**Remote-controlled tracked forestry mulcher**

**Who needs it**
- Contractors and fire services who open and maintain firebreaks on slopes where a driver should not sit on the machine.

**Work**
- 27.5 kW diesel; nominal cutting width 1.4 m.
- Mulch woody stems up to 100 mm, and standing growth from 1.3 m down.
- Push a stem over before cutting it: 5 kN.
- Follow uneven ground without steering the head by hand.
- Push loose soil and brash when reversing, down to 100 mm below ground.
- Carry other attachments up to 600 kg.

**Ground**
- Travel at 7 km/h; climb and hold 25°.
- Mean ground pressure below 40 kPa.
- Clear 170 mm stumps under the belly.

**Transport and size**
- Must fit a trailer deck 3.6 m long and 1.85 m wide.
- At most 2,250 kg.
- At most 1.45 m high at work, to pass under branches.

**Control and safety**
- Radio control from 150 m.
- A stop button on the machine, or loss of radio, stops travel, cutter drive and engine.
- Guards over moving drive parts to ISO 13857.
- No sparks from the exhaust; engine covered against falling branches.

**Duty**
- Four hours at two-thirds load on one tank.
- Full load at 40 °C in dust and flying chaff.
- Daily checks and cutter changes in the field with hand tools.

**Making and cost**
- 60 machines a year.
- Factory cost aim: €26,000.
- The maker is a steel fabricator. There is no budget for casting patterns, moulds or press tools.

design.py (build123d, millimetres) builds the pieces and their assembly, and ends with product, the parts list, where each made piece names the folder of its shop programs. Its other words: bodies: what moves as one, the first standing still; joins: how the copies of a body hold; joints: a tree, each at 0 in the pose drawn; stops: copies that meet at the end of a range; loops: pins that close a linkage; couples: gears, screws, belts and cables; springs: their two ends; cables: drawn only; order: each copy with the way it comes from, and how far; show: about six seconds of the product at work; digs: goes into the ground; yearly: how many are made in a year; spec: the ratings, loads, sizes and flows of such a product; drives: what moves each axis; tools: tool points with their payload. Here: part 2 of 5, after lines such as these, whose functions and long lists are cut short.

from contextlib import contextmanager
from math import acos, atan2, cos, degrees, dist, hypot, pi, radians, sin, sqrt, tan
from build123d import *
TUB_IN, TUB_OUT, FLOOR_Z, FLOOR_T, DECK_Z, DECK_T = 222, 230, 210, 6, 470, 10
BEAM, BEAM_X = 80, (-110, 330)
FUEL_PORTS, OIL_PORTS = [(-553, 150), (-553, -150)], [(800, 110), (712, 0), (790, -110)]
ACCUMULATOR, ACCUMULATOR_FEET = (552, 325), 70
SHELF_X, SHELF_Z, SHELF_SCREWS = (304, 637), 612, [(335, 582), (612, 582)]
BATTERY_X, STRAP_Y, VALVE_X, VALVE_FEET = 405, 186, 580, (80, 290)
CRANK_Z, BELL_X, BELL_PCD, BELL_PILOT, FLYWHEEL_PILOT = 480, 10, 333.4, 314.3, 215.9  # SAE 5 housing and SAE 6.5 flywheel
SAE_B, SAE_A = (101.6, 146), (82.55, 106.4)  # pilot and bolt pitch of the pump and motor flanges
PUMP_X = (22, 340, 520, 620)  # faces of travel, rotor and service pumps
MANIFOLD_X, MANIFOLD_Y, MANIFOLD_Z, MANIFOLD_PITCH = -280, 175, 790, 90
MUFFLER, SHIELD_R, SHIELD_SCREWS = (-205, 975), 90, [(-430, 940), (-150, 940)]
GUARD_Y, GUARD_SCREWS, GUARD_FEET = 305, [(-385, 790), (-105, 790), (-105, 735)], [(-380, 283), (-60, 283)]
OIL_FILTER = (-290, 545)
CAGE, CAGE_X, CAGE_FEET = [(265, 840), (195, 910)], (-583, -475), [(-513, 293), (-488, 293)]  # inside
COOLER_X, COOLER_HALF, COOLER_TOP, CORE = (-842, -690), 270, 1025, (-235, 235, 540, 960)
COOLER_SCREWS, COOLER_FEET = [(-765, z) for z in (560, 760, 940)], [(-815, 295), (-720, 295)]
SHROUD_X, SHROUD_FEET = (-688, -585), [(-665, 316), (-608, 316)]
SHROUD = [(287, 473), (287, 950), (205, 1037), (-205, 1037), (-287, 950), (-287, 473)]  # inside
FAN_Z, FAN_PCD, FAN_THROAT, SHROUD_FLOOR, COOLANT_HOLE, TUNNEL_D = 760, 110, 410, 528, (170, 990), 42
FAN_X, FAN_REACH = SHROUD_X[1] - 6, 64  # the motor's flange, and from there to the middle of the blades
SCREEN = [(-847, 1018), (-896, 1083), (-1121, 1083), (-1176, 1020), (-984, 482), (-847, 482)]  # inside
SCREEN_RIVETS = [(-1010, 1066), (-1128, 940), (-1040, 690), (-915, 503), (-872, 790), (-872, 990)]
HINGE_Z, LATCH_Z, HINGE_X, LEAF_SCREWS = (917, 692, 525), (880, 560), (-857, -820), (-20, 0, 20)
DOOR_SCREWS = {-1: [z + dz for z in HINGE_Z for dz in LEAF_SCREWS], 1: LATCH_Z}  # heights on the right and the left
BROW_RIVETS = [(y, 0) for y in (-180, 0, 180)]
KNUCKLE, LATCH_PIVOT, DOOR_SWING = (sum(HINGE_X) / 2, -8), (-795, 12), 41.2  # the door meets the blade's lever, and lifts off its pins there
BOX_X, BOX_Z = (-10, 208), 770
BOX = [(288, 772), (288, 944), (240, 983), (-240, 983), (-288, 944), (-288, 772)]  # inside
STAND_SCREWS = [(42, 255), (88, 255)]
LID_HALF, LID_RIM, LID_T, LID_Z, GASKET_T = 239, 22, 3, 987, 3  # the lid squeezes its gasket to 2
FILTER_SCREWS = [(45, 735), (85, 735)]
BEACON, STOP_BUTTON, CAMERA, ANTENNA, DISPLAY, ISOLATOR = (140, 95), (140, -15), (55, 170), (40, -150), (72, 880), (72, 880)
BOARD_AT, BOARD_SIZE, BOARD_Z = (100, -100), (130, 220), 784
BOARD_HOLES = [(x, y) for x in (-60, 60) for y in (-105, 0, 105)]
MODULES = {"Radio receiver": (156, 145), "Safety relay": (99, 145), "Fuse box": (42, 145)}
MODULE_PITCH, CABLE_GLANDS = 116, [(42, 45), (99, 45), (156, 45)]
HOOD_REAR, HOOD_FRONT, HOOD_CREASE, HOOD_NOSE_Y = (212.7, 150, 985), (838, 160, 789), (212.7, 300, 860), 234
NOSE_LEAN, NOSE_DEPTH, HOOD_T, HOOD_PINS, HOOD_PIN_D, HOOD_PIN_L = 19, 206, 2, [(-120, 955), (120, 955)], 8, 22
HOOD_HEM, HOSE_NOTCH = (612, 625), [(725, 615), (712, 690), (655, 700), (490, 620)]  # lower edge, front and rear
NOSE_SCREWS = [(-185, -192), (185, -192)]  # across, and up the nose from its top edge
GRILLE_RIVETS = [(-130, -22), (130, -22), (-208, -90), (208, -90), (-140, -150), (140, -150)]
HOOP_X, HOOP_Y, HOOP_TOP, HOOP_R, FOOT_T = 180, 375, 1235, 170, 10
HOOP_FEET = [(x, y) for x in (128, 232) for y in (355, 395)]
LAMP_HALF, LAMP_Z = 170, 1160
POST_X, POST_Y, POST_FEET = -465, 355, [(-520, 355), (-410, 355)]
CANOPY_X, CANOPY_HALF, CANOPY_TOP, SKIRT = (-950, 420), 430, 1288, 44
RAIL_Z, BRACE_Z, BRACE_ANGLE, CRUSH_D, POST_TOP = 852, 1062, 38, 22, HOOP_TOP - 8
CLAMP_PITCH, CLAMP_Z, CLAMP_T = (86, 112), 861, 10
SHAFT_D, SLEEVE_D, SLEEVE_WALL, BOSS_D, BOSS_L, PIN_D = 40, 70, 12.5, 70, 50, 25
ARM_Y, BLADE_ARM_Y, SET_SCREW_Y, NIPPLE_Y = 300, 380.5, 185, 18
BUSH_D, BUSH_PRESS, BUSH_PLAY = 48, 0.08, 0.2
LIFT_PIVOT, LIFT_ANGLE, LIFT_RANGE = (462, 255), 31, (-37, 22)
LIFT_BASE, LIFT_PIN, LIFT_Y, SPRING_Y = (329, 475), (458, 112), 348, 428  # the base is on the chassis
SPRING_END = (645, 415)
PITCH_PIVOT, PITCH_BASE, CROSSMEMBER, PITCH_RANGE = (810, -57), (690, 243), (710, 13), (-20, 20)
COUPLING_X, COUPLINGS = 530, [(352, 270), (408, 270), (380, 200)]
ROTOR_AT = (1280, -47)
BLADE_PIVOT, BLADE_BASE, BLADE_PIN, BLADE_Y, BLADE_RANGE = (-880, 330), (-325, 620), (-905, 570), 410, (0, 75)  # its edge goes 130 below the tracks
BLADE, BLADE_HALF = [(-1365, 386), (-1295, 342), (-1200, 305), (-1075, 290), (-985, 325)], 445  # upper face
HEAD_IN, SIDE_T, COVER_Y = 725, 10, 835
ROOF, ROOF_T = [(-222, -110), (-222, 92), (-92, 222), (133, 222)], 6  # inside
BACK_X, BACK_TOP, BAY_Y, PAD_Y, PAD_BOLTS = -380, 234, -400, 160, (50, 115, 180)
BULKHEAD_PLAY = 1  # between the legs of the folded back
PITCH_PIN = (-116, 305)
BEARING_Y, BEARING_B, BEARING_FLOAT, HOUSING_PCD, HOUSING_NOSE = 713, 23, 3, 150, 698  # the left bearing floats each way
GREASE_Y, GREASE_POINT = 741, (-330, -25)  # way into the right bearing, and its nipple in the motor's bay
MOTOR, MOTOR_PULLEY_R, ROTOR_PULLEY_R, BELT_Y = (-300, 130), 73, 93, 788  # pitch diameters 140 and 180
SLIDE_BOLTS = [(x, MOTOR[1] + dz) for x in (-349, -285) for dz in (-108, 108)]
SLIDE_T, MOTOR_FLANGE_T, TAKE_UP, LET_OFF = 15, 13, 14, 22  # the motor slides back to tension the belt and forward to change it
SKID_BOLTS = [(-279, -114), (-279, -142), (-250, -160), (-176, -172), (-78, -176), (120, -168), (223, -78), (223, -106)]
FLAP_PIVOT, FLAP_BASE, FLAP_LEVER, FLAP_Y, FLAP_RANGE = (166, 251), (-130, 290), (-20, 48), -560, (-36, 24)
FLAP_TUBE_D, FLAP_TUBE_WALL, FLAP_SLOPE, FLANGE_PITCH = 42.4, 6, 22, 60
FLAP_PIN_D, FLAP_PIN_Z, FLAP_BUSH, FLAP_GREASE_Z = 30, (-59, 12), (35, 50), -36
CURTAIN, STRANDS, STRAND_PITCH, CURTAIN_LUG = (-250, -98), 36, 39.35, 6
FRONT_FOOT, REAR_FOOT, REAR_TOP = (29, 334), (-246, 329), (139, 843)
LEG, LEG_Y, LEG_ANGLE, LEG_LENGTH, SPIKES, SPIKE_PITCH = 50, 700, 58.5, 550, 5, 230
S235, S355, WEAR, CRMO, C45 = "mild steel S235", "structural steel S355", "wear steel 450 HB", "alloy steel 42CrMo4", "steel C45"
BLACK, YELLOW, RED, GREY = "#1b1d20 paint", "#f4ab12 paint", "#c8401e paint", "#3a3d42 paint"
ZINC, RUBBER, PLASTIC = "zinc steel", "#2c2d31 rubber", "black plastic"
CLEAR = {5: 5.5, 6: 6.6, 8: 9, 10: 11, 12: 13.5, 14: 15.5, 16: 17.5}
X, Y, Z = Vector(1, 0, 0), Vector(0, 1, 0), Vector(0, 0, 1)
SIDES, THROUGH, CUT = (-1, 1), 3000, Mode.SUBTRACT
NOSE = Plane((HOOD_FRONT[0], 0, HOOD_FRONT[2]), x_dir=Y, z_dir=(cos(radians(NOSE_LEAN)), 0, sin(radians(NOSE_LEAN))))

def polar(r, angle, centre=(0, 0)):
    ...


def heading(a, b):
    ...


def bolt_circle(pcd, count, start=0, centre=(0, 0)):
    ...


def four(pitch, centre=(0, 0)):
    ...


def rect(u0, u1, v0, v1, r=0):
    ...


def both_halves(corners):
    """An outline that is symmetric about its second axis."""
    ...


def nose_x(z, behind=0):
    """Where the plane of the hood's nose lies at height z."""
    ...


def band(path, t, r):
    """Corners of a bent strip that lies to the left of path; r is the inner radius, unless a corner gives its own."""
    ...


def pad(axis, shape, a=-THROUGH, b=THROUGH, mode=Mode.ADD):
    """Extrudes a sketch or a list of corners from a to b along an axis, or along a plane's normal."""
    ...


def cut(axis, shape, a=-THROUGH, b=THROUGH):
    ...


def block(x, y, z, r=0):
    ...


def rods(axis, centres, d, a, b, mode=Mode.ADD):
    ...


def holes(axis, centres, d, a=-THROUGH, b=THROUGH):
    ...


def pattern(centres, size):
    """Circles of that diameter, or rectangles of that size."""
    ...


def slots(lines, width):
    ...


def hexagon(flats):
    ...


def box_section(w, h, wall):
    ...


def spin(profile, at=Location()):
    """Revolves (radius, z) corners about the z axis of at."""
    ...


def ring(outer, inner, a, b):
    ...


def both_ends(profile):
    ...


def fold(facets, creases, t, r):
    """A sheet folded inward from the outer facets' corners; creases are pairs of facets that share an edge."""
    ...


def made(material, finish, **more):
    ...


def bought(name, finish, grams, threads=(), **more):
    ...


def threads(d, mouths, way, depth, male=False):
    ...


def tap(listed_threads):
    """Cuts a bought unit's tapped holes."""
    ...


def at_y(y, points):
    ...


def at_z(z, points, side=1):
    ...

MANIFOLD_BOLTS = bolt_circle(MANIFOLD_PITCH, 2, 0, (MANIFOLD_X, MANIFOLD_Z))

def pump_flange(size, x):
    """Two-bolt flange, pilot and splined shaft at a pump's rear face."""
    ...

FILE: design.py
@bought("tandem gear pump 5 + 4 cc, 200 bar, SAE A", "aluminium", 4500)
def make_service_pump():
    with BuildPart() as part:
        pad("x", rect(-39, 39, CRANK_Z - 62, CRANK_Z + 42, 20), PUMP_X[2] + 14, PUMP_X[3])
        pump_flange(SAE_A, PUMP_X[2])
    return part.part


@bought("valve block, 200 bar, 15 L/min: lift, pitch, flap, blade and fan sections with unloading, relief and load-holding valves, and a float valve on the lift, 12 V 1.5 A coils", GREY, 11000)
def make_valve_block():
    with BuildPart() as part:
        block((-52, 52), (-158, 158), (0, 8), 8)
        block((-45, 45), (-128, 128), (8, 90))
        rods("z", [(x, y) for x in (-22, 22) for y in range(-105, 106, 42)], 36, 90, 145)
        holes("z", four(VALVE_FEET), CLEAR[8])
    return part.part


ACCUMULATOR_THREADS = threads(8, at_y(0, bolt_circle(ACCUMULATOR_FEET, 2)), Y, 12)


# In float, the lift cylinders' piston sides are open to the tank and their rod sides to this accumulator, past the holding valves.
# Charged to 65 bar, it bears 5.4 of the 6.8 kNm of head and arms, and the skids follow the ground.
@bought("diaphragm accumulator 1 L, 210 bar, precharge 45 bar, with foot clamp", BLACK, 4000, ACCUMULATOR_THREADS)
def make_accumulator():
    with BuildPart() as part:
        spin([(0, -78), (60, -78, 50), (60, 78, 44), (14, 78), (14, 95), (0, 95)], Pos(0, 72, 0))
        block((-48, 48), (0, 40), (-15, 15))
        tap(ACCUMULATOR_THREADS)
    return part.part


SHIELD_THREADS = [t for s in SIDES for t in threads(6, at_y(MUFFLER[0] + s * SHIELD_R, SHIELD_SCREWS), -s * Y, 14)]


def manifold_elbow(side, top):
    pad("y", slots([MANIFOLD_BOLTS], 40), side * MANIFOLD_Y, side * (MANIFOLD_Y + 8))
    rods("y", [(MANIFOLD_X, MANIFOLD_Z)], 52, side * MANIFOLD_Y, side * 246)
    rods("z", [(MANIFOLD_X, side * 217)], 48, MANIFOLD_Z, top)
    holes("y", MANIFOLD_BOLTS, CLEAR[8])


@bought("spark-arresting exhaust silencer 150 x 400", "blackened steel", 6500, SHIELD_THREADS)
def make_muffler():
    y, z = MUFFLER
    with BuildPart() as part:
        with BuildLine() as tail:
            FilletPolyline((-88, y, z), (-88, y, z + 150), (-143, y - 55, z + 158), radius=50)  # it blows back and outward, under the canopy's edge
        with BuildSketch(Plane((-88, y, z))):
            Circle(23)
            Circle(21, mode=CUT)
        sweep(path=tail.wire())
        rods("x", [MUFFLER], 150, -460, -55)
        manifold_elbow(-1, z)
        rods("y", SHIELD_SCREWS, 16, y - SHIELD_R, y + SHIELD_R)
        tap(SHIELD_THREADS)
    return part.part


@made(S235, GREY)
def make_muffler_shield():
    y, z = MUFFLER
    with BuildPart() as part:
        for r, mode in ((SHIELD_R + 1.5, Mode.ADD), (SHIELD_R, CUT)):
            pad("x", slots([((y, z - 200), MUFFLER)], 2 * r), -468, -116, mode)
        cut("x", rect(y - 100, y + 100, 600, z - 52))
        with Locations(*[Pos(x, y, z) * Rot(a, 0, 0) * Pos(0, 0, SHIELD_R) for x in range(-452, -130, 20) for a in range(-78, 79, 13)]):
            Box(11, 11, 10, mode=CUT)
        holes("y", SHIELD_SCREWS, CLEAR[6])
    return part.part


@bought("dry air cleaner 150 x 300 with rain cap", PLASTIC, 2200)
def make_air_cleaner():
    with BuildPart() as part:
        rods("x", [(195, 985)], 150, -450, -160)
        chamfer(part.edges().filter_by(GeomType.CIRCLE), 12)
        rods("x", [(195, 985)], 160, -385, -365)
        spin([(0, 0), (28, 0), (28, 120), (66, 120), (66, 145), (40, 165), (0, 168)], Pos(-265, 195, 985))
        manifold_elbow(1, 985)
    return part.part


@bought("diesel filter with water separator", GREY, 700)
def make_fuel_filter():
    with BuildPart() as part:
        spin([(0, 590), (22, 590), (30, 610), (30, 640), (36, 640), (36, 705, 6), (0, 705)], Pos(65, -332, 0))
        block((40, 90), (-345, -292), (700, 718), 4)
        block((32, 98), (-298, -290), (700, 748))
        holes("y", FILTER_SCREWS, CLEAR[8])
    return part.part


@made(S235, BLACK)
def make_heat_guard():
    with BuildPart() as part:
        pad("x", band([(-GUARD_Y, 690), (-GUARD_Y, 868), (-GUARD_Y + 30, 890)], 2, 3), -470, -25)
        cut("y", slots([((x, 738), (x, 822)) for x in range(-345, -160, 30)], 9))
        holes("y", GUARD_SCREWS, CLEAR[8])
    return part.part


def side_guard(lines):
    with BuildPart() as part:
        pad("x", band([(266, DECK_Z), (GUARD_Y + 3, DECK_Z), (GUARD_Y + 3, 682)], 3, 4), -440, -25)
        cut("y", [(-441, 610), (-385, 683), (-441, 683)])
        cut("y", slots(lines, 10))
        holes("z", GUARD_FEET, CLEAR[8])
    return part.part


GUARD_SLOTS = [((x, 650), (x + 110, 530)) for x in range(-375, -150, 27)]


@made(S235, BLACK)
def make_left_guard():  # the oil filter looks through it, and the slots stop short of its window
    lines = [(a, polar(36, heading(a, b), a) if a[0] < OIL_FILTER[0] - 10 else b) for a, b in GUARD_SLOTS]
    with BuildPart() as part:
        add(side_guard(lines))
        holes("y", [OIL_FILTER], 100)
    return part.part


@made(S235, BLACK)
def make_right_guard():
    with BuildPart() as part:
        mirror(side_guard(GUARD_SLOTS), Plane.XZ)
    return part.part


# ---------------------------------------------------------------- cooler and screen door

COOLER_THREADS = [t for s in SIDES for t in threads(8, at_y(s * (COOLER_HALF - 3), COOLER_SCREWS), -s * Y, 16)]
COOLER_CAP = (-765, -120)


@bought("combined water and oil cooler, aluminium, 530 x 530 x 100", "#202226 paint", 17000, COOLER_THREADS)
def make_cooler():
    with BuildPart() as part:
        block((-808, -705), (3 - COOLER_HALF, COOLER_HALF - 3), (480, 1012))
        for a, b in ((-808, -800), (-713, -705)):
            cut("x", rect(*CORE), a, b)
        rods("z", [COOLER_CAP], 48, 1012, 1045)
        tap(COOLER_THREADS)
    return part.part


def arch(inside, x, feet):
    """The left half of a folded arch, its foot turned outward. Two are butt-welded at the top"""
    pad("x", band([(0, inside[-1][1]), *inside[::-1], (inside[0][0], DECK_Z), (inside[0][0] + 44, DECK_Z)], 3, 4), *x)
    holes("z", feet, CLEAR[8], DECK_Z, DECK_Z + 3)


def cooler_frame(fitting_heights):
    with BuildPart() as part:
        arch([(COOLER_HALF - 3, COOLER_TOP - 3)], COOLER_X, COOLER_FEET)
        holes("y", COOLER_SCREWS, CLEAR[8])
        holes("y", [(HINGE_X[1], z) for z in fitting_heights], CLEAR[6])
    return part.part


@made(S235, BLACK)
def make_left_cooler_frame():
    return cooler_frame(DOOR_SCREWS[1])


@made(S235, BLACK)
def make_right_cooler_frame():
    with BuildPart() as part:
        mirror(cooler_frame(DOOR_SCREWS[-1]), Plane.XZ)
        holes("z", [COOLER_CAP], 60)
    return part.part


@made(S235, BLACK)
def make_fan_shroud():
    with BuildPart() as part:
        arch(SHROUD[1:3], SHROUD_X, SHROUD_FEET)
    return part.part


def fan_cage(lowest):
    """A perforated arch that closes the gap between shroud and engine."""
    columns = range(CAGE_X[0] + 12, CAGE_X[1] - 8, 14)
    with BuildPart() as part:
        arch(CAGE, CAGE_X, CAGE_FEET)
        cut("y", pattern([(x, z) for x in columns for z in range(CAGE[0][1] - 24, lowest, -14)], (8, 8)))
    return part.part


@made(S235, BLACK)
def make_left_fan_cage():
    with BuildPart() as part:
        add(fan_cage(660))
        cut("y", rect(CAGE_X[0] - 20, FUEL_PORTS[0][0] + 36, 535, 648, 12))  # fuel filler
        cut("z", rect(-562, -505, 75, 160, 15))  # coolant hose
    return part.part


@made(S235, BLACK)
def make_right_fan_cage():
    with BuildPart() as part:
        mirror(fan_cage(500), Plane.XZ)
    return part.part


def shroud_web():
    pad("x", [(y, max(z, SHROUD_FLOOR), 5) for y, z in SHROUD], 0, 3)
    holes("x", [COOLANT_HOLE], TUNNEL_D + 0.3)


@made(S235, BLACK)
def make_fan_ring():  # round the middle of the blades, 5 from their tips and 56 from the core
    with BuildPart() as part:
        shroud_web()
        holes("x", [(0, FAN_Z)], FAN_THROAT)
    return part.part


@made(S235, BLACK)
def make_seal_frame():  # open over the whole core
    with BuildPart() as part:
        shroud_web()
        cut("x", rect(*CORE, 10))
    return part.part


@made(S235, BLACK)
def make_shroud_floor():
    with BuildPart() as part:
        block((SHROUD_X[0] + 1, SHROUD_X[1] - 3), (0.5 - SHROUD[0][0], SHROUD[0][0] - 0.5), (SHROUD_FLOOR - 3, SHROUD_FLOOR))
    return part.part


@made(S235, BLACK)
def make_hose_tunnel():  # it takes the top coolant hose past the fan
    with BuildPart() as part:
        rods("x", [COOLANT_HOLE], TUNNEL_D, SHROUD_X[0] + 1, SHROUD_X[1])
        holes("x", [COOLANT_HOLE], TUNNEL_D - 4)
    return part.part


@made("foam", RUBBER)
def make_cooler_seal():  # the cooler squeezes it from 25 to 18
    with BuildPart() as part:
        pad("x", both_halves([(262, SHROUD_FLOOR), (262, 972), (220, 1016)]), -25, 0)
        cut("x", rect(*CORE, 10))
        holes("x", [COOLANT_HOLE], 31)
    return part.part


FAN_BOLTS = bolt_circle(FAN_PCD, 4, 45)


@made(S235, BLACK)
def make_fan_guard():
    rows = [(z, sqrt(225 ** 2 - z * z), sqrt(max(82 ** 2 - z * z, 16 ** 2))) for z in range(-204, 205, 12)]
    with BuildPart() as part:
        shroud_web()
        cut("x", slots([((s * inner, FAN_Z + z), (s * outer, FAN_Z + z)) for z, outer, inner in rows for s in SIDES], 8))  # ISO 13857 asks 20 behind such slots; the blades are 47 away
        holes("x", [(0, FAN_Z)], 81)
        holes("x", [(y, FAN_Z + z) for y, z in FAN_BOLTS], CLEAR[8])
    return part.part


FAN = "reversing fan, 400 mm, with 4 cc hydraulic gear motor"
FAN_THREADS = threads(8, at_z(0, FAN_BOLTS), -Z, 14)


@bought(FAN, GREY, 2600, FAN_THREADS)
def make_fan_motor():
    with BuildPart() as part:
        spin([(0, 20), (10.05, 20), (10.05, -16), (66, -16), (66, 0), (40, 0), (40, 66, 6), (0, 66)])
        tap(FAN_THREADS)
    return part.part


@bought(FAN, PLASTIC, 1100)
def make_fan_wheel():
    with BuildPart() as part:
        spin([(0, 19.9), (10, 19.9), (10, -40), (62, -40), (62, -88, 8), (0, -88)])
        with Locations(*[Rot(0, 0, k * 360 / 7) * Pos(122, 0, -FAN_REACH) * Rot(28, 0, 0) for k in range(7)]):
            Box(150, 78, 4)
    return part.part


def door_side(side):
    with BuildPart() as part:
        pad("y", [(-845, 1019), (-895, 1085, 5), (-1122, 1085, 5), (-1178, 1020, 5), (-985, 480, 5), (-845, 480)], -1.5, 1.5)
        cut("y", [(-1108, 1056, 8), (-915, 1056, 8), (-882, 1010, 8), (-882, 812, 4), (-1120, 965, 8), (-1143, 1016, 8)])
        cut("y", [(-1106, 936, 4), (-888, 796, 4), (-990, 606, 4)])
        cut("y", [(-882, 772, 4), (-882, 514, 8), (-958, 514, 8), (-982, 585, 8)])
        holes("y", SCREEN_RIVETS, 4.1)
        holes("y", [(HINGE_X[0], z) for z in DOOR_SCREWS[side]], CLEAR[6])
    return part.part


@made(S235, YELLOW)
def make_screen_side():
    return door_side(-1)


@made(S235, YELLOW)
def make_left_screen_side():
    return door_side(1)


SCREEN_TOP = Plane(((SCREEN[1][0] + SCREEN[2][0]) / 2, 0, SCREEN[1][1]), x_dir=Y, z_dir=Z)
SCREEN_BACK = Plane(((SCREEN[3][0] + SCREEN[4][0]) / 2, 0, (SCREEN[3][1] + SCREEN[4][1]) / 2), x_dir=Y, z_dir=(SCREEN[4][1] - SCREEN[3][1], 0, SCREEN[3][0] - SCREEN[4][0]))
SCREEN_BROW = Plane(((SCREEN[0][0] + SCREEN[1][0]) / 2, 0, (SCREEN[0][1] + SCREEN[1][1]) / 2), x_dir=Y, z_dir=(SCREEN[1][1] - SCREEN[0][1], 0, SCREEN[0][0] - SCREEN[1][0]))
MESHES = {"Top mesh": (SCREEN_TOP, 104), "Rear mesh": (SCREEN_BACK, 274)}  # inner face, half length


def mesh_rivets(half):
    return four((496, 2 * half - 24))


@made(S235, YELLOW)
def make_screen_wrap():
    with BuildPart() as part:
        pad("y", band(SCREEN[::-1], 2, 3), 3 - COOLER_HALF, COOLER_HALF - 3)
        for plane, half in MESHES.values():
            for s in SIDES:
                cut(plane, rect(s * 10, s * 236, 18 - half, half - 18, 10), -1, 3)
            holes(plane, mesh_rivets(half), 4.1, -1, 3)
        holes(SCREEN_BROW, BROW_RIVETS, 4.1, -1, 3)
    return part.part


@made(S235, YELLOW)
def make_brow_strip():  # riveted behind the door's brow to stiffen it
    with BuildPart() as part:
        block((-240, 240), (-20, 20), (-2, 0), 5)
        holes("z", BROW_RIVETS, 4.1)
    return part.part


MESH, MESH_GREY = "stainless steel 304", "#b9bab8 paint"


@made(MESH, MESH_GREY)
def make_side_mesh():  # fine perforated sheet, whose 1 mm holes aren't drawn
    with BuildPart() as part:
        pad("y", [(-865, 1018), (-905, 1074), (-1116, 1074), (-1163, 1018), (-976, 494), (-865, 494)], -0.5, 0.5)
        holes("y", SCREEN_RIVETS, 4.1)
    return part.part


def mesh_panel(half):
    with BuildPart() as part:
        block((-258, 258), (-half, half), (-1, 0), 5)
        rows = (half - 20) // 8
        cut("z", pattern([(s * u, 8 * k) for s in SIDES for u in (68, 179) for k in range(-rows, rows + 1)], (104, 4)))
        holes("z", mesh_rivets(half), 4.1)
    return part.part


@made(MESH, MESH_GREY)
def make_top_mesh():
    return mesh_panel(MESHES["Top mesh"][1])


@made(MESH, MESH_GREY)
def make_rear_mesh():
    return mesh_panel(MESHES["Rear mesh"][1])


HINGE, LATCH = "lift-off hinge 60 x 60", "over-centre toggle latch, 90 long"


def hinge_leaf(side):
    """A leaf with its half of the knuckle: the door's (-1) has the upper half, the frame's (1) the lower."""
    x, y = KNUCKLE
    pad("y", rect(x + side * 8, x + side * 30, -30, 30, 3), -5, 0)
    pad("z", rect(x, x + side * 12, y, -1), 0, -side * 27)
    rods("z", [KNUCKLE], 14, 0, -side * 30)
    holes("y", [(HINGE_X[side > 0], z) for z in LEAF_SCREWS], CLEAR[6])


@bought(HINGE, GREY, 75)
def make_frame_hinge_leaf():
    with BuildPart() as part:
        hinge_leaf(1)
        rods("z", [KNUCKLE], 8, 0, 26)
    return part.part


@bought(HINGE, GREY, 65)
def make_door_hinge_leaf():
    with BuildPart() as part:
        hinge_leaf(-1)
        holes("z", [KNUCKLE], 8.2, 0, 27)
    return part.part


@bought(LATCH, ZINC, 50)
def make_latch_base():
    x, y = LATCH_PIVOT
    with BuildPart() as part:
        pad("y", rect(HINGE_X[1] - 12, x + 10, -17, 17, 5), 0, 5)
        block((x - 6, x + 6), (0, y + 6), (-10.9, 10.9), 2)
        holes("z", [LATCH_PIVOT], 4.1)
        holes("y", [(HINGE_X[1], 0)], CLEAR[6])
    return part.part


KEEPER_X = HINGE_X[0] - 13


@bought(LATCH, ZINC, 45)
def make_latch_lever():
    x, y = LATCH_PIVOT
    with BuildPart() as part:
        for s in SIDES:
            pad("z", [(KEEPER_X - 4, y - 5), (x + 5, y - 5, 4), (x + 5, y + 5, 4), (HINGE_X[1] - 10, y + 6), (KEEPER_X - 4, y)], s * 11, s * 15)
        block((KEEPER_X - 4, KEEPER_X), (y - 5, y), (-15, 15))
        rods("z", [LATCH_PIVOT], 4, -15, 15)
    return part.part


@bought("keeper for a toggle latch", ZINC, 20)
def make_latch_keeper():
    with BuildPart() as part:
        pad("z", [(KEEPER_X, 0), (KEEPER_X + 24, 0), (KEEPER_X + 24, 5), (KEEPER_X + 5, 5), (KEEPER_X + 5, 15), (KEEPER_X + 2, 15), (KEEPER_X, LATCH_PIVOT[1])], -9, 9)
        holes("y", [(HINGE_X[0], 0)], CLEAR[6])
    return part.part


# ---------------------------------------------------------------- control box and electrics


@made(S235, BLACK)
def make_box_stand():
    with BuildPart() as part:
        pad("x", band([(238, DECK_Z), (290, DECK_Z), (290, BOX_Z), (238, BOX_Z)], 4, 5), 25, 105)
        holes("z", STAND_SCREWS, CLEAR[8])
        holes("y", FILTER_SCREWS, CLEAR[8])
    return part.part


def module_screws(centre=(0, 0)):
    return bolt_circle(MODULE_PITCH, 2, 90, centre)


BOARD_POSTS = [(BOARD_AT[0] + x, BOARD_AT[1] + y) for x, y in BOARD_HOLES]


@made(S235, YELLOW)
def make_box_floor():
    half = BOX[0][0]
    with BuildPart() as part:
        pad("x", band([(-half, 812), (-half, BOX_Z), (half, BOX_Z), (half, 812)], 4, 5), BOX_X[0] + 2, BOX_X[1] - 2)
        holes("z", [(x, s * y) for x, y in STAND_SCREWS for s in SIDES], CLEAR[8])
        holes("z", BOARD_POSTS, 3)
        holes("z", [p for centre in MODULES.values() for p in module_screws(centre)], CLEAR[6])
        holes("z", CABLE_GLANDS, 40.5)
    return part.part


@made(S235, YELLOW)
def make_box_end():
    with BuildPart() as part:
        pad("x", [(y, z, 9 if z < 800 else 4) for y, z in BOX], 0, 2)
    return part.part


@made(S235, YELLOW)
def make_hood_pin():  # the hood slides onto two of these, and comes off with its two nose bolts
    with BuildPart() as part:
        spin([(0, 0), (HOOD_PIN_D / 2, 0), (HOOD_PIN_D / 2, HOOD_PIN_L - 3), (HOOD_PIN_D / 2 - 1.5, HOOD_PIN_L), (0, HOOD_PIN_L)])
    return part.part


@made(S235, BLACK)
def make_hood_ledge():  # the hood's nose rests on two of these when its bolts are out
    top = NOSE.from_local_coords((0, -NOSE_DEPTH, -HOOD_T)).Z
    x = nose_x(top, HOOD_T)
    with BuildPart() as part:
        pad("y", [(x, top), (nose_x(top - 30, HOOD_T), top - 30), (x + 28, top - 12, 5), (x + 28, top, 3)], -4, 4)
    return part.part


HATCH = rect(BOX_X[0] + LID_RIM, BOX_X[1] - LID_RIM, LID_RIM - LID_HALF, LID_HALF - LID_RIM, 5)
LID_SCREWS = [(sum(BOX_X) / 2 + i * (BOX_X[1] - BOX_X[0] - LID_RIM) / 2, j * (LID_HALF - LID_RIM / 2) / 2) for i in (-1, 0, 1) for j in range(-2, 3) if i or abs(j) == 2]


@made(S235, YELLOW)
def make_box_cover():  # seam-welded to floor and ends
    with BuildPart() as part:
        pad("x", band(BOX[::-1], 2, 3), *BOX_X)
        cut("z", HATCH)
        holes("z", LID_SCREWS, CLEAR[6])
        holes("y", [DISPLAY], 22.5, 0, THROUGH)
        holes("y", [ISOLATOR], 22.5, -THROUGH, 0)
    return part.part


@made("foam", RUBBER)
def make_lid_gasket():  # closed-cell EPDM
    with BuildPart() as part:
        block(BOX_X, (-LID_HALF, LID_HALF), (0, GASKET_T), 3)
        cut("z", HATCH)
        holes("z", LID_SCREWS, CLEAR[6])
    return part.part


@made(S235, YELLOW)
def make_box_lid():
    with BuildPart() as part:
        block((BOX_X[0] - 4, BOX_X[1]), (-LID_HALF - 4, LID_HALF + 4), (0, LID_T), 5)
        holes("z", LID_SCREWS, CLEAR[6])
        holes("z", [BEACON, STOP_BUTTON, CAMERA, ANTENNA], 22.5)
    return part.part


@made("FR4", "green plastic")
def make_driver_board():
    with BuildPart() as part:
        with BuildSketch():
            Rectangle(*BOARD_SIZE)
        extrude(amount=1.6)
        holes("z", BOARD_HOLES, 3.2)
    return part.part


SPACER_THREADS = threads(3, [(0, 0, 0)], -Z, 4, male=True) + threads(3, [(0, 0, 10)], -Z, 7)


@bought("hexagon spacer M3 x 10, male and female", "brass", 2, SPACER_THREADS)
def make_board_spacer():
    with BuildPart() as part:
        pad("z", hexagon(5.5), 0, 10)
        rods("z", [(0, 0)], 3, -4, 0)
        tap(SPACER_THREADS)
    return part.part


@bought("ISO7045 M3x6", ZINC, 1)
def make_board_screw():
    with BuildPart() as part:
        spin([(0, -6), (1.5, -6), (1.5, 0), (2.8, 0), (2.8, 1.1), (1.6, 2.4), (0, 2.4)])
    return part.part


def module(height):
    with BuildPart() as part:
        block((-14, 14), (-66, 66), (0, 5), 4)
        block((-27, 27), (-48, 48), (0, height), 6)
        holes("z", module_screws(), CLEAR[6])
    return part.part


@bought("industrial radio receiver 2.4 GHz, 200 m, 12 V 0.3 A, serial output and two stop contacts", "orange plastic", 550)
def make_radio_receiver():
    return module(120)


@bought("two-channel safety relay 12 V, contacts 30 A", "yellow plastic", 300)
def make_safety_relay():
    return module(90)


@bought("fuse and relay box 12 V: 60 A main fuse, 30 A and 5 A fuses, starter relay and timed glow relay", PLASTIC, 450)
def make_fuse_box():
    return module(70)


GLAND_WAYS = [(0, 0), *bolt_circle(23, 7)]


@bought("cable gland M40 x 1.5, IP68, insert for one 12 and seven 4 to 7 mm leads, spare ways plugged", PLASTIC, 50, threads(40, [(0, 0, 0)], -Z, 12, male=True))
def make_cable_gland():
    with BuildPart() as part:
        spin([(0, -12), (20, -12), (20, 0), (22, 0), (22, 26, 4), (0, 26)])
        pad("z", hexagon(46), 0, 7)
        holes("z", GLAND_WAYS[:1], 12)
        holes("z", GLAND_WAYS[1:], 7)
    return part.part


@bought("gland lock nut M40 x 1.5", PLASTIC, 8, threads(40, [(0, 0, 0)], Z, 7))
def make_gland_nut():
    with BuildPart() as part:
        pad("z", hexagon(46), 0, 7)
        holes("z", [(0, 0)], 40)
    return part.part


PANEL_THREAD = threads(22, [(0, 0, 0)], -Z, 16, male=True)
PANEL_STUD = [(0, -16), (11, -16), (11, 0)]


@bought("panel nut M22 x 1.5", ZINC, 12, threads(22, [(0, 0, 0)], Z, 6))
def make_panel_nut():
    with BuildPart() as part:
        pad("z", hexagon(30), 0, 6)
        holes("z", [(0, 0)], 22)
    return part.part


@bought("LED beacon 12 V 6 W", "#e8421a plastic", 250, PANEL_THREAD)
def make_beacon():
    with BuildPart() as part:
        spin([*PANEL_STUD, (44, 0), (44, 14), (40, 14), (38, 56, 12), (0, 56)])
    return part.part


@bought("emergency stop button, two break contacts, 12 V 6 A", "red plastic", 70, PANEL_THREAD)
def make_stop_button():
    with BuildPart() as part:
        spin([*PANEL_STUD, (16, 0), (16, 14), (11, 14), (11, 22), (21, 22), (21, 36, 6), (0, 36)])
    return part.part


@bought("radio bullet camera on a stalk, 12 V 4 W", "#e6e0d2 plastic", 380, PANEL_THREAD)
def make_camera():
    with BuildPart() as part:
        spin([*PANEL_STUD, (24, 0), (24, 8), (9, 14), (9, 97), (0, 97)])
        spin([(0, -55), (27, -55, 10), (27, 58), (22, 58), (22, 50), (0, 50)], Pos(25, 0, 104) * Rot(0, 102, 0))
    return part.part


@bought("stub antenna 2.4 GHz", PLASTIC, 60, PANEL_THREAD)
def make_antenna():
    with BuildPart() as part:
        spin([*PANEL_STUD, (20, 0), (18, 22), (7, 28), (6, 55), (0, 55)])
    return part.part


@bought("4.3 inch display 12 V 3 W, IP65", "#6f7c88 plastic", 300, PANEL_THREAD)
def make_display():
    with BuildPart() as part:
        spin([*PANEL_STUD, (0, 0)])
        block((-60, 60), (-42, 42), (0, 12), 6)
    return part.part


@bought("battery isolator switch 12 V 250 A", "red plastic", 180, PANEL_THREAD)
def make_isolator():
    with BuildPart() as part:
        spin([*PANEL_STUD, (18, 0), (18, 8), (0, 8)])
        block((-5, 5), (-20, 20), (8, 22), 3)
    return part.part


@bought("LED light bar 12 V 36 W, 340 mm", "#c9cac4 paint", 900, LAMP_THREADS := threads(8, [(0, -LAMP_HALF, 0)], Y, 16) + threads(8, [(0, LAMP_HALF, 0)], -Y, 16))
def make_light_bar():
    with BuildPart() as part:
        pad("y", [(-24, -16, 12), (24, -16, 2), (24, 16, 2), (-24, 16, 12)], -LAMP_HALF, LAMP_HALF)
        holes("x", [(y, 0) for y in range(-143, 144, 26)], 21, 21, 24)
        tap(LAMP_THREADS)
    return part.part


@made(S235, BLACK)
def make_shelf():
    with BuildPart() as part:
        pad("x", band([(-TUB_OUT, 566), (-TUB_OUT, SHELF_Z - 4), (TUB_OUT, SHELF_Z - 4), (TUB_OUT, 566)], 4, 5), *SHELF_X)
        holes("y", SHELF_SCREWS, CLEAR[8])
        holes("z", [(BATTERY_X, -STRAP_Y), (BATTERY_X, STRAP_Y), *four(VALVE_FEET, (VALVE_X, 0))], CLEAR[8])
    return part.part


@bought("starter battery 12 V 80 Ah, size L4", PLASTIC, 20000)
def make_battery():
    with BuildPart() as part:
        block((-87.5, 87.5), (-157.5, 157.5), (0, 172), 8)
        rods("z", [(-58, -125), (-58, 125)], 18, 172, 190)
    return part.part


@made(S235, BLACK)
def make_battery_stop():
    with BuildPart() as part:
        block((-2, 2), (-100, 100), (0, 20))
    return part.part


@made(S235, BLACK)
def make_battery_strap():
    with BuildPart() as part:
        pad("x", band(both_halves([(-204, 0), (-161, 0), (-161, 172)]), 3, 3), -20, 20)
        holes("z", [(0, -STRAP_Y), (0, STRAP_Y)], CLEAR[8])
    return part.part


# ---------------------------------------------------------------- hood, hoop and canopy


def hood_shoulder():
    """Corners of the left shoulder facet; it ends on the back of the nose plate."""
    rear, front, crease = Vector(HOOD_REAR), Vector(HOOD_FRONT) - NOSE.z_dir * HOOD_T, Vector(HOOD_CREASE)
    edge = (front - rear).cross(crease - rear).cross(NOSE.z_dir)
    return [rear, front, front + edge * ((HOOD_NOSE_Y - front.Y) / edge.Y), crease]


def hood_flank(notch=()):
    """Corners of the left flank, which stands upright under the shoulder."""
    _, _, corner, crease = hood_shoulder()
    hem = [(nose_x(HOOD_HEM[0], HOOD_T), HOOD_HEM[0]), *notch, (crease.X, HOOD_HEM[1])]
    return [crease, corner, *(Vector(x, crease.Y + (corner.Y - crease.Y) * (x - crease.X) / (corner.X - crease.X), z) for x, z in hem)]


def to_right(points):
    return [Vector(p.X, -p.Y, p.Z) for p in points]


@made(S235, YELLOW)
def make_hood():
    shoulder = hood_shoulder()
    facets = [shoulder[:2] + to_right(shoulder[1::-1]), shoulder, to_right(shoulder), hood_flank(HOSE_NOTCH), to_right(hood_flank())]
    with BuildPart() as part:
        fold(facets, [(0, 1, 3), (0, 2, 3), (1, 3, 3), (2, 4, 3)], HOOD_T, 3)
    return part.part


@made(S235, YELLOW)
def make_hood_nose():
    edge = [NOSE.to_local_coords(p) for p in (hood_shoulder()[1], *hood_flank()[1:3])]
    with BuildPart() as part:
        pad("z", both_halves([*((p.X, p.Y) for p in edge), (TUB_IN - 8, -NOSE_DEPTH)]), -HOOD_T, 0)
        cut("z", both_halves([(196, -138, 8), (196, -92, 8), (140, -34, 8)]))
        holes("z", GRILLE_RIVETS, 4.1)
        holes("z", NOSE_SCREWS, CLEAR[8])
    return part.part


@made(S235, YELLOW)
def make_hood_rib():
    with BuildPart() as part:
        pad("x", both_halves([(120, 930, 10), (265, 835, 10), (265, 775), (HOOD_CREASE[1], 775), HOOD_CREASE[1:], HOOD_REAR[1:]]), BOX_X[1], BOX_X[1] + 4)
        holes("x", HOOD_PINS, HOOD_PIN_D + 0.8)
    return part.part


@made(S235, BLACK)
def make_hood_grille():
    with BuildPart() as part:
        pad("z", both_halves([(218, -160, 6), (220, -78, 6), (150, -12, 6)]), 0, 1)
        cut("z", pattern([(u, v) for v in range(-130, -38, 15) for u in range(-180, 181, 15) if abs(u) < 100 - v], (9, 9)))
        holes("z", GRILLE_RIVETS, 4.1)
    return part.part


@made(S235, BLACK)
def make_hoop():
    foot, top = DECK_Z + FOOT_T, HOOP_TOP - 25
    with BuildPart() as part:
        with BuildLine() as path:
            FilletPolyline((0, -HOOP_Y, foot), (0, -HOOP_Y, top), (0, HOOP_Y, top), (0, HOOP_Y, foot), radius=HOOP_R)
        sweep(Pos(0, -HOOP_Y, foot) * box_section(60, 50, 4), path.wire())
        holes("y", [(0, RAIL_Z)], CRUSH_D + 0.25)
    return part.part


@made(S355, BLACK)
def make_crush_sleeve():  # welded through a box section where a bolt passes
    with BuildPart() as part:
        ring(CRUSH_D, CRUSH_D - 5, -LEG / 2, LEG / 2)
    return part.part


@made(S355, BLACK)
def make_hoop_foot():
    with BuildPart() as part:
        block((HOOP_X - 70, HOOP_X + 70), (-40, 40), (0, FOOT_T), 8)
        holes("z", [(x, y - HOOP_Y) for x, y in HOOP_FEET] + [(HOOP_X, 0)], CLEAR[10])
    return part.part


@made(S235, BLACK)
def make_lamp_tab():
    with BuildPart() as part:
        pad("y", [(-16, -16, 12), (16, -16, 12), (20, HOOP_TOP - 50 - LAMP_Z), (-20, HOOP_TOP - 50 - LAMP_Z)], -2, 2)
        holes("y", [(0, 0)], CLEAR[8])
    return part.part


@made(S235, "#55575f paint")
def make_canopy():
    top = [Vector(x, y, CANOPY_TOP) for x, y, _ in rect(CANOPY_X[0] + SKIRT, CANOPY_X[1] - SKIRT, SKIRT - CANOPY_HALF, CANOPY_HALF - SKIRT)]
    rim = [Vector(x, y, CANOPY_TOP - SKIRT) for x, y, _ in rect(*CANOPY_X, -CANOPY_HALF, CANOPY_HALF)]
    skirts = []
    for k in range(4):
        a, b, c, d = top[k - 1], top[k], rim[k], rim[k - 1]
        gap = (b - a).normalized() * 2.5  # open corners
        skirts.append([a, b, b + (c - b) * 0.02 - gap, c - gap, d + gap, a + (d - a) * 0.02 + gap])
    with BuildPart() as part:
        fold([top, *skirts], [(0, k, 4) for k in range(1, 5)], 3, 4)
    return part.part


@made(S235, BLACK)
def make_roof_rail():
    with BuildPart() as part:
        pad("x", box_section(50, 50, 2.5), CANOPY_X[0] + 60, CANOPY_X[1] - 60)
    return part.part


@made(S235, BLACK)
def make_roof_bow():
    with BuildPart() as part:
        pad("y", box_section(50, 50, 2.5), 25 - POST_Y, POST_Y - 25)
    return part.part


@made(S235, BLACK)
def make_canopy_post():
    with BuildPart() as part:
        pad("z", box_section(70, 50, 3), DECK_Z + FOOT_T, POST_TOP)
    return part.part


BRACE_LENGTH = (POST_TOP - BRACE_Z) / sin(radians(BRACE_ANGLE))


@made(S235, BLACK)
def make_canopy_brace():
    start, end = 30 * tan(radians(BRACE_ANGLE)), 30 / tan(radians(BRACE_ANGLE))
    with BuildPart() as part:
        pad("x", box_section(50, 50, 2.5), -50, BRACE_LENGTH + 50)
        pad("z", [(-start, -30), (BRACE_LENGTH + end, -30), (BRACE_LENGTH - end, 30), (start, 30)], mode=Mode.INTERSECT)
    return part.part


@made(S235, BLACK)
def make_post_cap():
    with BuildPart() as part:
        block((-95, 95), (-32, 32), (POST_TOP, HOOP_TOP), 6)
    return part.part

@made(S355, BLACK)
def make_post_foot():
    with BuildPart() as part:
        block((POST_X - 72, POST_X + 72), (-29.5, 29.5), (0, FOOT_T), 8)
        holes("z", [(x, 0) for x, _ in POST_FEET] + [(POST_X, 0)], CLEAR[10])
    return part.part


@made(S355, BLACK)
def make_rail_pad():
    with BuildPart() as part:
        pad("y", rect(-24, 24, -30, 30, 5), -10, 10)
        holes("y", [(0, 0)], 12)
    return part.part


CLAMP_BOLTS = four(CLAMP_PITCH, (HOOP_X, CLAMP_Z))
CLAMP = rect(HOOP_X - 57, HOOP_X + 57, CLAMP_Z - 70, CLAMP_Z + 70, 10)


@made(S355, BLACK)
def make_side_rail():
    with BuildPart() as part:
        pad("y", rect(POST_X - 35, HOOP_X, RAIL_Z - 32, RAIL_Z + 30, 6), -3, 3)
        pad("y", CLAMP, -3, 3)
        holes("y", [(POST_X, RAIL_Z), (HOOP_X, RAIL_Z)], CLEAR[12])
        holes("y", CLAMP_BOLTS, CLEAR[8])
    return part.part


@made(S355, BLACK)
def make_rail_plate():  # behind the hoop's leg
    with BuildPart() as part:
        pad("y", CLAMP, -CLAMP_T / 2, CLAMP_T / 2)
        holes("y", [(HOOP_X, RAIL_Z)], 12)
        holes("y", CLAMP_BOLTS, 8)
    return part.part


# ---------------------------------------------------------------- lift arms, cylinders and rear blade

ARM = Pos(LIFT_PIVOT[0], 0, LIFT_PIVOT[1]) * Rot(0, -LIFT_ANGLE, 0)
HEAD = ARM * Pos(ROTOR_AT[0], 0, ROTOR_AT[1])
CHASSIS = Location()
HEAD_PIVOT = (PITCH_PIVOT[0] - ROTOR_AT[0], PITCH_PIVOT[1] - ROTOR_AT[1])
FLAP_PIN = (FLAP_PIVOT[0] + FLAP_LEVER[0], FLAP_PIVOT[1] + FLAP_LEVER[1])


def point(frame, xz, y=0):
    return (frame * Pos(xz[0], y, xz[1])).position


@made(S355, BLACK)
def make_lift_arm():
    with BuildPart() as part:
        pad("y", [(-55, -55, 50), (450, -62, 150), (640, -125, 80), (864, -111, 52), (864, -4, 45), (770, 72, 40), (600, 205, 30), (470, 205, 30), (380, 105, 60), (-55, 52, 50)], -10, 10)
        holes("y", [(0, 0), PITCH_PIVOT], BOSS_D + 0.4)
        holes("y", [LIFT_PIN], PIN_D)
    return part.part


@made(S355, BLACK)
def make_pivot_boss():
    with BuildPart() as part:
        spin(both_ends([(BUSH_D / 2, BOSS_L / 2 - 1), (BUSH_D / 2 + 1, BOSS_L / 2), (BOSS_D / 2 - 1, BOSS_L / 2), (BOSS_D / 2, BOSS_L / 2 - 1)]))
        holes("x", [(0, NIPPLE_Y)], 6, 0, BOSS_D)
    return part.part


@made("phosphor bronze", "bronze")
def make_pivot_bush():
    bore, seat = (SHAFT_D + BUSH_PLAY) / 2, (BUSH_D + BUSH_PRESS) / 2
    with BuildPart() as part:
        spin(both_ends([(bore, BOSS_L / 2 - 0.6), (bore + 0.6, BOSS_L / 2), (seat - 0.5, BOSS_L / 2), (seat, BOSS_L / 2 - 1)]))
        holes("x", [(0, NIPPLE_Y)], 5, 0, BOSS_D)
    return part.part


@bought("grease nipple DIN 71412 A M6", ZINC, 3, threads(6, [(0, 0, 0)], -Z, 5.5, male=True))
def make_grease_nipple():
    with BuildPart() as part:
        spin([(0, -5.5), (3, -5.5), (3, 3), (2.2, 6), (3.25, 7.5), (2, 10), (0, 10)])
        pad("z", hexagon(7), 0, 3)
    return part.part


@made(S355, BLACK)
def make_crossmember():
    with BuildPart() as part:
        pad("y", box_section(BEAM, BEAM, 8), 10 - ARM_Y, ARM_Y - 10)
    return part.part


@made(S355, BLACK)
def make_pitch_tower():  # it straddles the crossmember
    (x, z), (u, v) = PITCH_BASE, CROSSMEMBER
    with BuildPart() as part:
        pad("y", [(u - 54, v - 30), (u + 56, v - 30), (u + 56, v + 60), (x + 27, z + 29, 26), (x - 28, z + 29, 26)], -7.5, 7.5)
        cut("y", rect(u - BEAM / 2 - 0.3, u + BEAM / 2 + 0.3, v - 60, v + BEAM / 2, 14))
        holes("y", [PITCH_BASE], PIN_D)
    return part.part


@made(S355, BLACK)
def make_arm_cheek():
    x, z = LIFT_PIN
    with BuildPart() as part:
        pad("y", [(x - 29, z - 30, 27), (x + 88, z - 36, 4), (x + 88, z + 36, 4), (x - 29, z + 30, 27)], -10, 10)
        holes("y", [LIFT_PIN], PIN_D)
    return part.part


@made(S355, BLACK)
def make_cheek_bridge():
    x, z = LIFT_PIN
    with BuildPart() as part:
        pad("x", rect(20 - ANCHOR_HALF, ANCHOR_HALF - 20, z - 30, z + 30), x + 40, x + 80)
    return part.part


@made(S355, BLACK)
def make_coupling_bracket():
    with BuildPart() as part:
        pad("x", [(ARM_Y + 10, 152), (385, 152, 10), (440, 215, 20), (440, 302, 15), (ARM_Y + 10, 302, 15)], -5, 5)
        holes("x", COUPLINGS, 24)
    return part.part


COUPLING_THREAD = threads(24, [(0, 0, 0)], -Z, 12, male=True)


def coupling(r, length):
    with BuildPart() as part:
        spin([(0, -50), (11, -50), (11, -12), (12, -12), (12, 0), (r - 4, 0), (r - 4, 30), (r, 30), (r, 70), (r - 2, 72), (r, 74), (r, 84), (r - 6, 84), (r - 6, length), (0, length)])
        pad("z", hexagon(2 * r - 3), 0, 16)
        pad("z", hexagon(2 * r - 5), 98, 114)
    return part.part


@bought("flat-face quick coupling 3/4 inch, 350 bar, M24 x 1.5 bulkhead", ZINC, 950, COUPLING_THREAD)
def make_main_coupling():
    return coupling(22, 170)


@bought("flat-face quick coupling 3/8 inch, 250 bar, M24 x 1.5 bulkhead", ZINC, 450, COUPLING_THREAD)
def make_service_coupling():
    return coupling(17, 135)


@bought("tethered dust cap for a quick coupling", "#1f35c4 plastic", 20)
def make_dust_cap():
    with BuildPart() as part:
        spin([(0, 0), (8, 0), (8, -6), (19, -8), (19, -36), (21, -36), (21, -42), (16, -42), (16, -12), (0, -12)])
    return part.part


def ram_sizes(base, pin, pivot, turn, bore, rod, eye):
    """A cylinder between two pins, of which the second swings through turn about pivot; its stroke ends the swing."""
    ends = [pivot + (pin - pivot).rotate(Axis.Y, -a) - base for a in turn]
    shortest, longest = sorted(end.length for end in ends)
    lever = min((pivot - base).cross(end.normalized()).length for end in ends)
    return {"base": base, "pin": pin, "lever": lever, "drawn": (pin - base).length, "shut": shortest, "stroke": longest - shortest, "bore": bore, "rod": rod, "eye": eye}


RAMS = {
    "Lift": ram_sizes(point(CHASSIS, LIFT_BASE), point(ARM, LIFT_PIN), ARM.position, LIFT_RANGE, 63, 35, 74),
    "Pitch": ram_sizes(point(ARM, PITCH_BASE), point(HEAD, PITCH_PIN), point(ARM, PITCH_PIVOT), PITCH_RANGE, 50, 28, 42),
    "Flap": ram_sizes(point(HEAD, FLAP_BASE), point(HEAD, FLAP_PIN), point(HEAD, FLAP_PIVOT), FLAP_RANGE, 32, 18, 42),
    "Blade": ram_sizes(point(CHASSIS, BLADE_BASE), point(CHASSIS, BLADE_PIN), point(CHASSIS, BLADE_PIVOT), BLADE_RANGE, 40, 22, 42),
}
RAM_FLOOR, PISTON, GLAND = 60, 25, {"Lift": 25, "Pitch": 25, "Flap": 25, "Blade": 85}


def barrel_length(kind):
    return RAM_FLOOR + PISTON + RAMS[kind]["stroke"] + GLAND[kind]


def ram_ports(kind):
    """Where the two hoses meet the elbows, from the base pin; a lift cylinder has both at its base, clear of the arm."""
    first = RAM_FLOOR + GLAND[kind] - 10
    return [(x, RAMS[kind]["bore"] / 2 + 30) for x in (first, first + 35 if kind == "Lift" else barrel_length(kind) - 35)]


def barrel(kind):
    ram, end = RAMS[kind], barrel_length(kind)
    with BuildPart() as part:
        rods("y", [(0, 0)], 48, -ram["eye"] / 2, ram["eye"] / 2)
        block((0, 50), (-13, 13), (-15, 15))
        rods("x", [(0, 0)], ram["bore"] + 10, 48, end)
        for x, z in ram_ports(kind):
            rods("z", [(x, 0)], 20, 0, z + 10)
        if kind == "Lift":  # steel pipe to the rod end
            rods("x", [(0, z - 15)], 12, x, end - 35)
            rods("z", [(end - 35, 0)], 20, 0, z - 6)
        holes("x", [(0, 0)], ram["bore"], RAM_FLOOR - 0.05, end - GLAND[kind] + 0.05)
        holes("x", [(0, 0)], ram["rod"] + 0.1, RAM_FLOOR, end)
        holes("y", [(0, 0)], PIN_D)
    return part.part


def piston_rod(kind):
    ram = RAMS[kind]
    with BuildPart() as part:
        rods("y", [(0, 0)], 48, -ram["eye"] / 2, ram["eye"] / 2)
        rods("x", [(0, 0)], ram["rod"], RAM_FLOOR - ram["shut"], 0)
        rods("x", [(0, 0)], ram["bore"] - 0.1, RAM_FLOOR - ram["shut"], RAM_FLOOR + PISTON - ram["shut"])
        holes("y", [(0, 0)], PIN_D)
    return part.part


def ram_name(kind):
    return "double-acting hydraulic cylinder {bore}/{rod} x {stroke:.0f}, 200 bar, bushed eyes".format(**RAMS[kind])


@bought(ram_name("Lift"), BLACK, 4200)
def make_lift_barrel():
    return barrel("Lift")


@bought(ram_name("Lift"), "chrome", 2400)
def make_lift_rod():
    return piston_rod("Lift")


@bought(ram_name("Pitch"), BLACK, 3700)
def make_pitch_barrel():
    return barrel("Pitch")


@bought(ram_name("Pitch"), "chrome", 2000)
def make_pitch_rod():
    return piston_rod("Pitch")


@bought(ram_name("Flap"), BLACK, 1500)
def make_flap_barrel():
    return barrel("Flap")


@bought(ram_name("Flap"), "chrome", 900)
def make_flap_rod():
    return piston_rod("Flap")


@bought(ram_name("Blade"), RED, 3400)
def make_blade_barrel():
    return barrel("Blade")


@bought(ram_name("Blade"), "chrome", 2100)
def make_blade_rod():
    return piston_rod("Blade")


PIN_R = (PIN_D - 0.25) / 2  # 0.25 of play, for lugs that are welded in a jig
CLEVIS_HALF, ANCHOR_HALF = 37, 58
ANCHOR_NECK = SPRING_Y - LIFT_Y


def pin_end(half):
    return [(0, 22 - half), (5, 22 - half), (5, -half), (PIN_R - 1, -half), (PIN_R, 1 - half), (PIN_R, half)]


@made(CRMO, ZINC)
def make_clevis_pin():
    with BuildPart() as part:
        spin([*pin_end(CLEVIS_HALF), (17, CLEVIS_HALF), (17, CLEVIS_HALF + 5), (16, CLEVIS_HALF + 6), (0, CLEVIS_HALF + 6)])
    return part.part


@made(CRMO, ZINC)
def make_anchor_pin():  # a lift cylinder's pin, with a neck for the float spring or its chain
    a, b = ANCHOR_NECK - 5, ANCHOR_NECK + 5
    with BuildPart() as part:
        spin([*pin_end(ANCHOR_HALF), (17, ANCHOR_HALF), (17, a), (10, a), (10, b - 0.5), (9.5, b), (5, b), (5, b - 22), (0, b - 22)])
    return part.part


@made(S235, ZINC)
def make_pin_cap():
    with BuildPart() as part:
        ring(36, CLEAR[10], 0, 5)
    return part.part


@made(S235, ZINC)
def make_axle_cap():
    with BuildPart() as part:
        ring(58, CLEAR[12], 0, 6)
    return part.part


SPRING_LENGTH = dist(LIFT_BASE, SPRING_END)


@bought("extension spring 7 x 46, 40 coils, with eyes, 10 N/mm", ZINC, 1600, material="spring steel")
def make_float_spring():  # relaxed while the head is up; the chain stretches it near the ground
    coils = [p for k in range(38) for p in ((22.3, 28 + 7 * k), (23, 31.5 + 7 * k))]
    eyes = [(0, 0), (0, SPRING_LENGTH)]
    with BuildPart() as part:
        spin([(0, 15), (3, 15), *coils, (22.3, 294), (3, SPRING_LENGTH - 15), (0, SPRING_LENGTH - 15)])
        rods("x", eyes, 35, -3.5, 3.5)
        holes("x", eyes, 21)
    return part.part


def chain_link(axis, z0, z1, inner, wire):
    """A link whose inside reaches from z0 to z1."""
    line = [((0, z0 + inner / 2), (0, z1 - inner / 2))]
    with BuildPart() as part:
        pad(axis, slots(line, inner + 2 * wire), -wire / 2, wire / 2)
        cut(axis, slots(line, inner))
        flats = part.faces().sort_by(Axis.X if axis == "x" else Axis.Y)
        chamfer(flats[0].edges() + flats[-1].edges(), 0.29 * wire)
    return part.part


def chain(first, length, links, inner, wire):
    """Links along z, the first round a pin of that diameter at the origin."""
    step = (length + first / 2) / links
    with BuildPart() as part:
        for k in range(links):
            z = k * step - first / 2
            add(chain_link("xy"[k % 2], z + 0.4 * (k > 0), z + step, inner if k else first, wire))
    return part.part


@bought("lifting chain 6 mm, six links", ZINC, 190)
def make_float_chain():
    return chain(20.6, (point(ARM, LIFT_PIN) - point(CHASSIS, SPRING_END)).length - 9.2, 6, 12, 6)


@made(S355, "#6c6e76 paint")
def make_blade():
    with BuildPart() as part:
        pad("y", band(BLADE[::-1], 10, 12), -BLADE_HALF, BLADE_HALF)
    return part.part


@made(S355, GREY)
def make_blade_rib():  # flat bar 30 x 12
    with BuildPart() as part:
        block((-15, 15), (10 - BLADE_HALF, BLADE_HALF - 10), (-6, 6))
    return part.part


@made(S355, BLACK)
def make_blade_arm():
    (x, z), (u, v) = BLADE_PIN, BLADE_PIVOT
    toe = polar(25, heading(BLADE[3], BLADE[2]), BLADE[3])
    with BuildPart() as part:
        pad("y", [toe, (*BLADE[3], 12), BLADE[4], (u - 50, v - 55, 30), (u + 55, v - 55, 50), (u + 50, v + 60, 50), (x + 27, z + 29, 26), (x - 25, z + 29, 15), (x - 55, z - 8, 8), (x - 32, z - 70, 30), (-960, 400, 60), (toe[0], toe[1] + 18)], -7.5, 7.5)
        holes("y", [BLADE_PIVOT], BOSS_D + 0.4)
        holes("y", [BLADE_PIN], PIN_D)
    return part.part


@made(S355, BLACK)
def make_lever_cheek():
    x, z = BLADE_PIN
    with BuildPart() as part:
        pad("y", [(x - 32, z - 95, 6), (x + 42, z - 95, 6), (x + 27, z + 29, 26), (x - 25, z + 29, 15), (x - 55, z - 8, 8)], -7.5, 7.5)
        holes("y", [BLADE_PIN], PIN_D)
    return part.part


@made(S355, BLACK)
def make_lever_bridge():
    x, z = BLADE_PIN
    with BuildPart() as part:
        block((x - 30, x - 10), (-22, 22), (z - 78, z - 34))
    return part.part


# ---------------------------------------------------------------- head housing

HOUSING_BOLTS = bolt_circle(HOUSING_PCD, 4, 45)
LINER_BOLTS = four((310, 126))
FLANGE_SCREWS = bolt_circle(FLANGE_PITCH, 2, -FLAP_SLOPE, FLAP_PIVOT)
TOOL_BOLTS = [(s * PAD_Y, z) for s in SIDES for z in PAD_BOLTS]


@made(S355, BLACK)
def make_tool_plate():
    with BuildPart() as part:
        pad("x", rect(-255, 255, -58, 212, 20), BACK_X - 32, BACK_X - 20)
        cut("x", rect(-105, 105, 10, 160, 30))
        holes("x", TOOL_BOLTS, CLEAR[16])
    return part.part


@made(S355, BLACK)
def make_tool_ear():
    x, z = HEAD_PIVOT
    with BuildPart() as part:
        pad("y", [(BACK_X - 32, z - 48), (BACK_X - 32, z + 130), (x - 52, z + 28, 45), (x - 52, z - 54, 50)], -10, 10)
        holes("y", [HEAD_PIVOT], SLEEVE_D + 0.4)
    return part.part


def head_side():
    pad("y", [(-378, 300), (-358, 350, 20), (-228, 356, 40), (-182, 314, 20), (-36, 312, 20), (2, 360, 25), (60, 360, 25), (113, 307, 30), (250, 282, 200), (385, 180, 110), (385, 85, 30),
              (255, -158, 40), (174, -194, 40), (-226, -194, 40), (-305, -152), (-378, -89, 10), (-424, -10, 20), (-424, 240, 80)], -SIDE_T / 2, SIDE_T / 2)
    holes("y", [(0, 0)], 120.3)
    cut("y", rect(-32, 32, -200, 0))  # the rotor goes in from below
    holes("y", HOUSING_BOLTS, CLEAR[12])
    holes("y", LINER_BOLTS, CLEAR[10])
    holes("y", [FRONT_FOOT, REAR_FOOT], CLEAR[16])
    holes("y", [FLAP_PIVOT], FLAP_PIN_D + 0.3)
    holes("y", FLANGE_SCREWS, 8)
    holes("y", SKID_BOLTS, 10)
    holes("y", [CURTAIN], 10.4)


@made(S355, YELLOW)
def make_left_head_side():
    with BuildPart() as part:
        head_side()
    return part.part


@made(S355, YELLOW)
def make_right_head_side():
    with BuildPart() as part:
        head_side()
        holes("y", SLIDE_BOLTS, 12)
        holes("y", [GREASE_POINT], 6)
        cut("y", slots([((MOTOR[0] - TAKE_UP, MOTOR[1]), (MOTOR[0] + LET_OFF, MOTOR[1]))], 70))
    return part.part


@made(WEAR, YELLOW)
def make_head_roof():
    with BuildPart() as part:
        pad("y", band(ROOF, ROOF_T, 20), -HEAD_IN, HEAD_IN)
    return part.part


@made(S235, YELLOW)
def make_head_back():  # with the roof it makes a closed beam
    with BuildPart() as part:
        pad("y", band([(-60, BACK_TOP), (BACK_X, BACK_TOP), (BACK_X, -50), (ROOF[0][0] - ROOF_T, -50)], 6, 8), BAY_Y, HEAD_IN)
    return part.part


@made(S355, YELLOW)
def make_head_bulkhead():
    wall, foot, top = ROOF[0][0] - ROOF_T, -44 + BULKHEAD_PLAY, BACK_TOP - 6
    with BuildPart() as part:
        pad("y", [(BACK_X + 6, foot, 9), (wall, foot), (wall, 94.5, 26), (-105, top - 10.5), (-105, top), (BACK_X + 6, top, 9)], -3, 3)
    return part.part


@made(S355, YELLOW)
def make_mount_pad():
    with BuildPart() as part:
        pad("x", rect(-35, 35, -30, 212, 8), BACK_X - 20, BACK_X)
        holes("x", [(0, z) for z in PAD_BOLTS], 16)
    return part.part


@made(S355, YELLOW)
def make_pitch_lug():  # its tail spans the head's beam to the rear wall, so that the skin isn't bent
    (x, z), tail = PITCH_PIN, BACK_X + 14
    with BuildPart() as part:
        pad("y", [(tail, BACK_TOP), (x + 54, BACK_TOP), (x + 28, z + 29, 26), (x - 28, z + 29, 26), (x - 34, z - 27, 15), (tail, BACK_TOP + 8)], -7.5, 7.5)
        holes("y", [PITCH_PIN], PIN_D)
    return part.part


@made(S355, YELLOW)
def make_flap_lug():
    (x, z), roof = FLAP_BASE, ROOF[-1][1] + ROOF_T
    with BuildPart() as part:
        pad("y", [(-80, roof), (10, roof), (x + 25, z + 28, 26), (x - 28, z + 28, 26), (x - 28, z - 28, 22)], -7.5, 7.5)
        holes("y", [FLAP_BASE], PIN_D)
    return part.part


@made(S355, YELLOW)
def make_leg_lug():
    roof = ROOF[-1][1] + ROOF_T
    with BuildPart() as part:
        pad("y", [(-50, roof), (112, roof), (100, 310, 30), (60, 360, 25), (2, 360, 25), (-36, 312, 20), (-182, 314, 20), (-228, 356, 25), (-275, 352, 22), (-275, 270, 20), (-50, 245, 6)], -4, 4)
        holes("y", [FRONT_FOOT, REAR_FOOT], CLEAR[16])
    return part.part
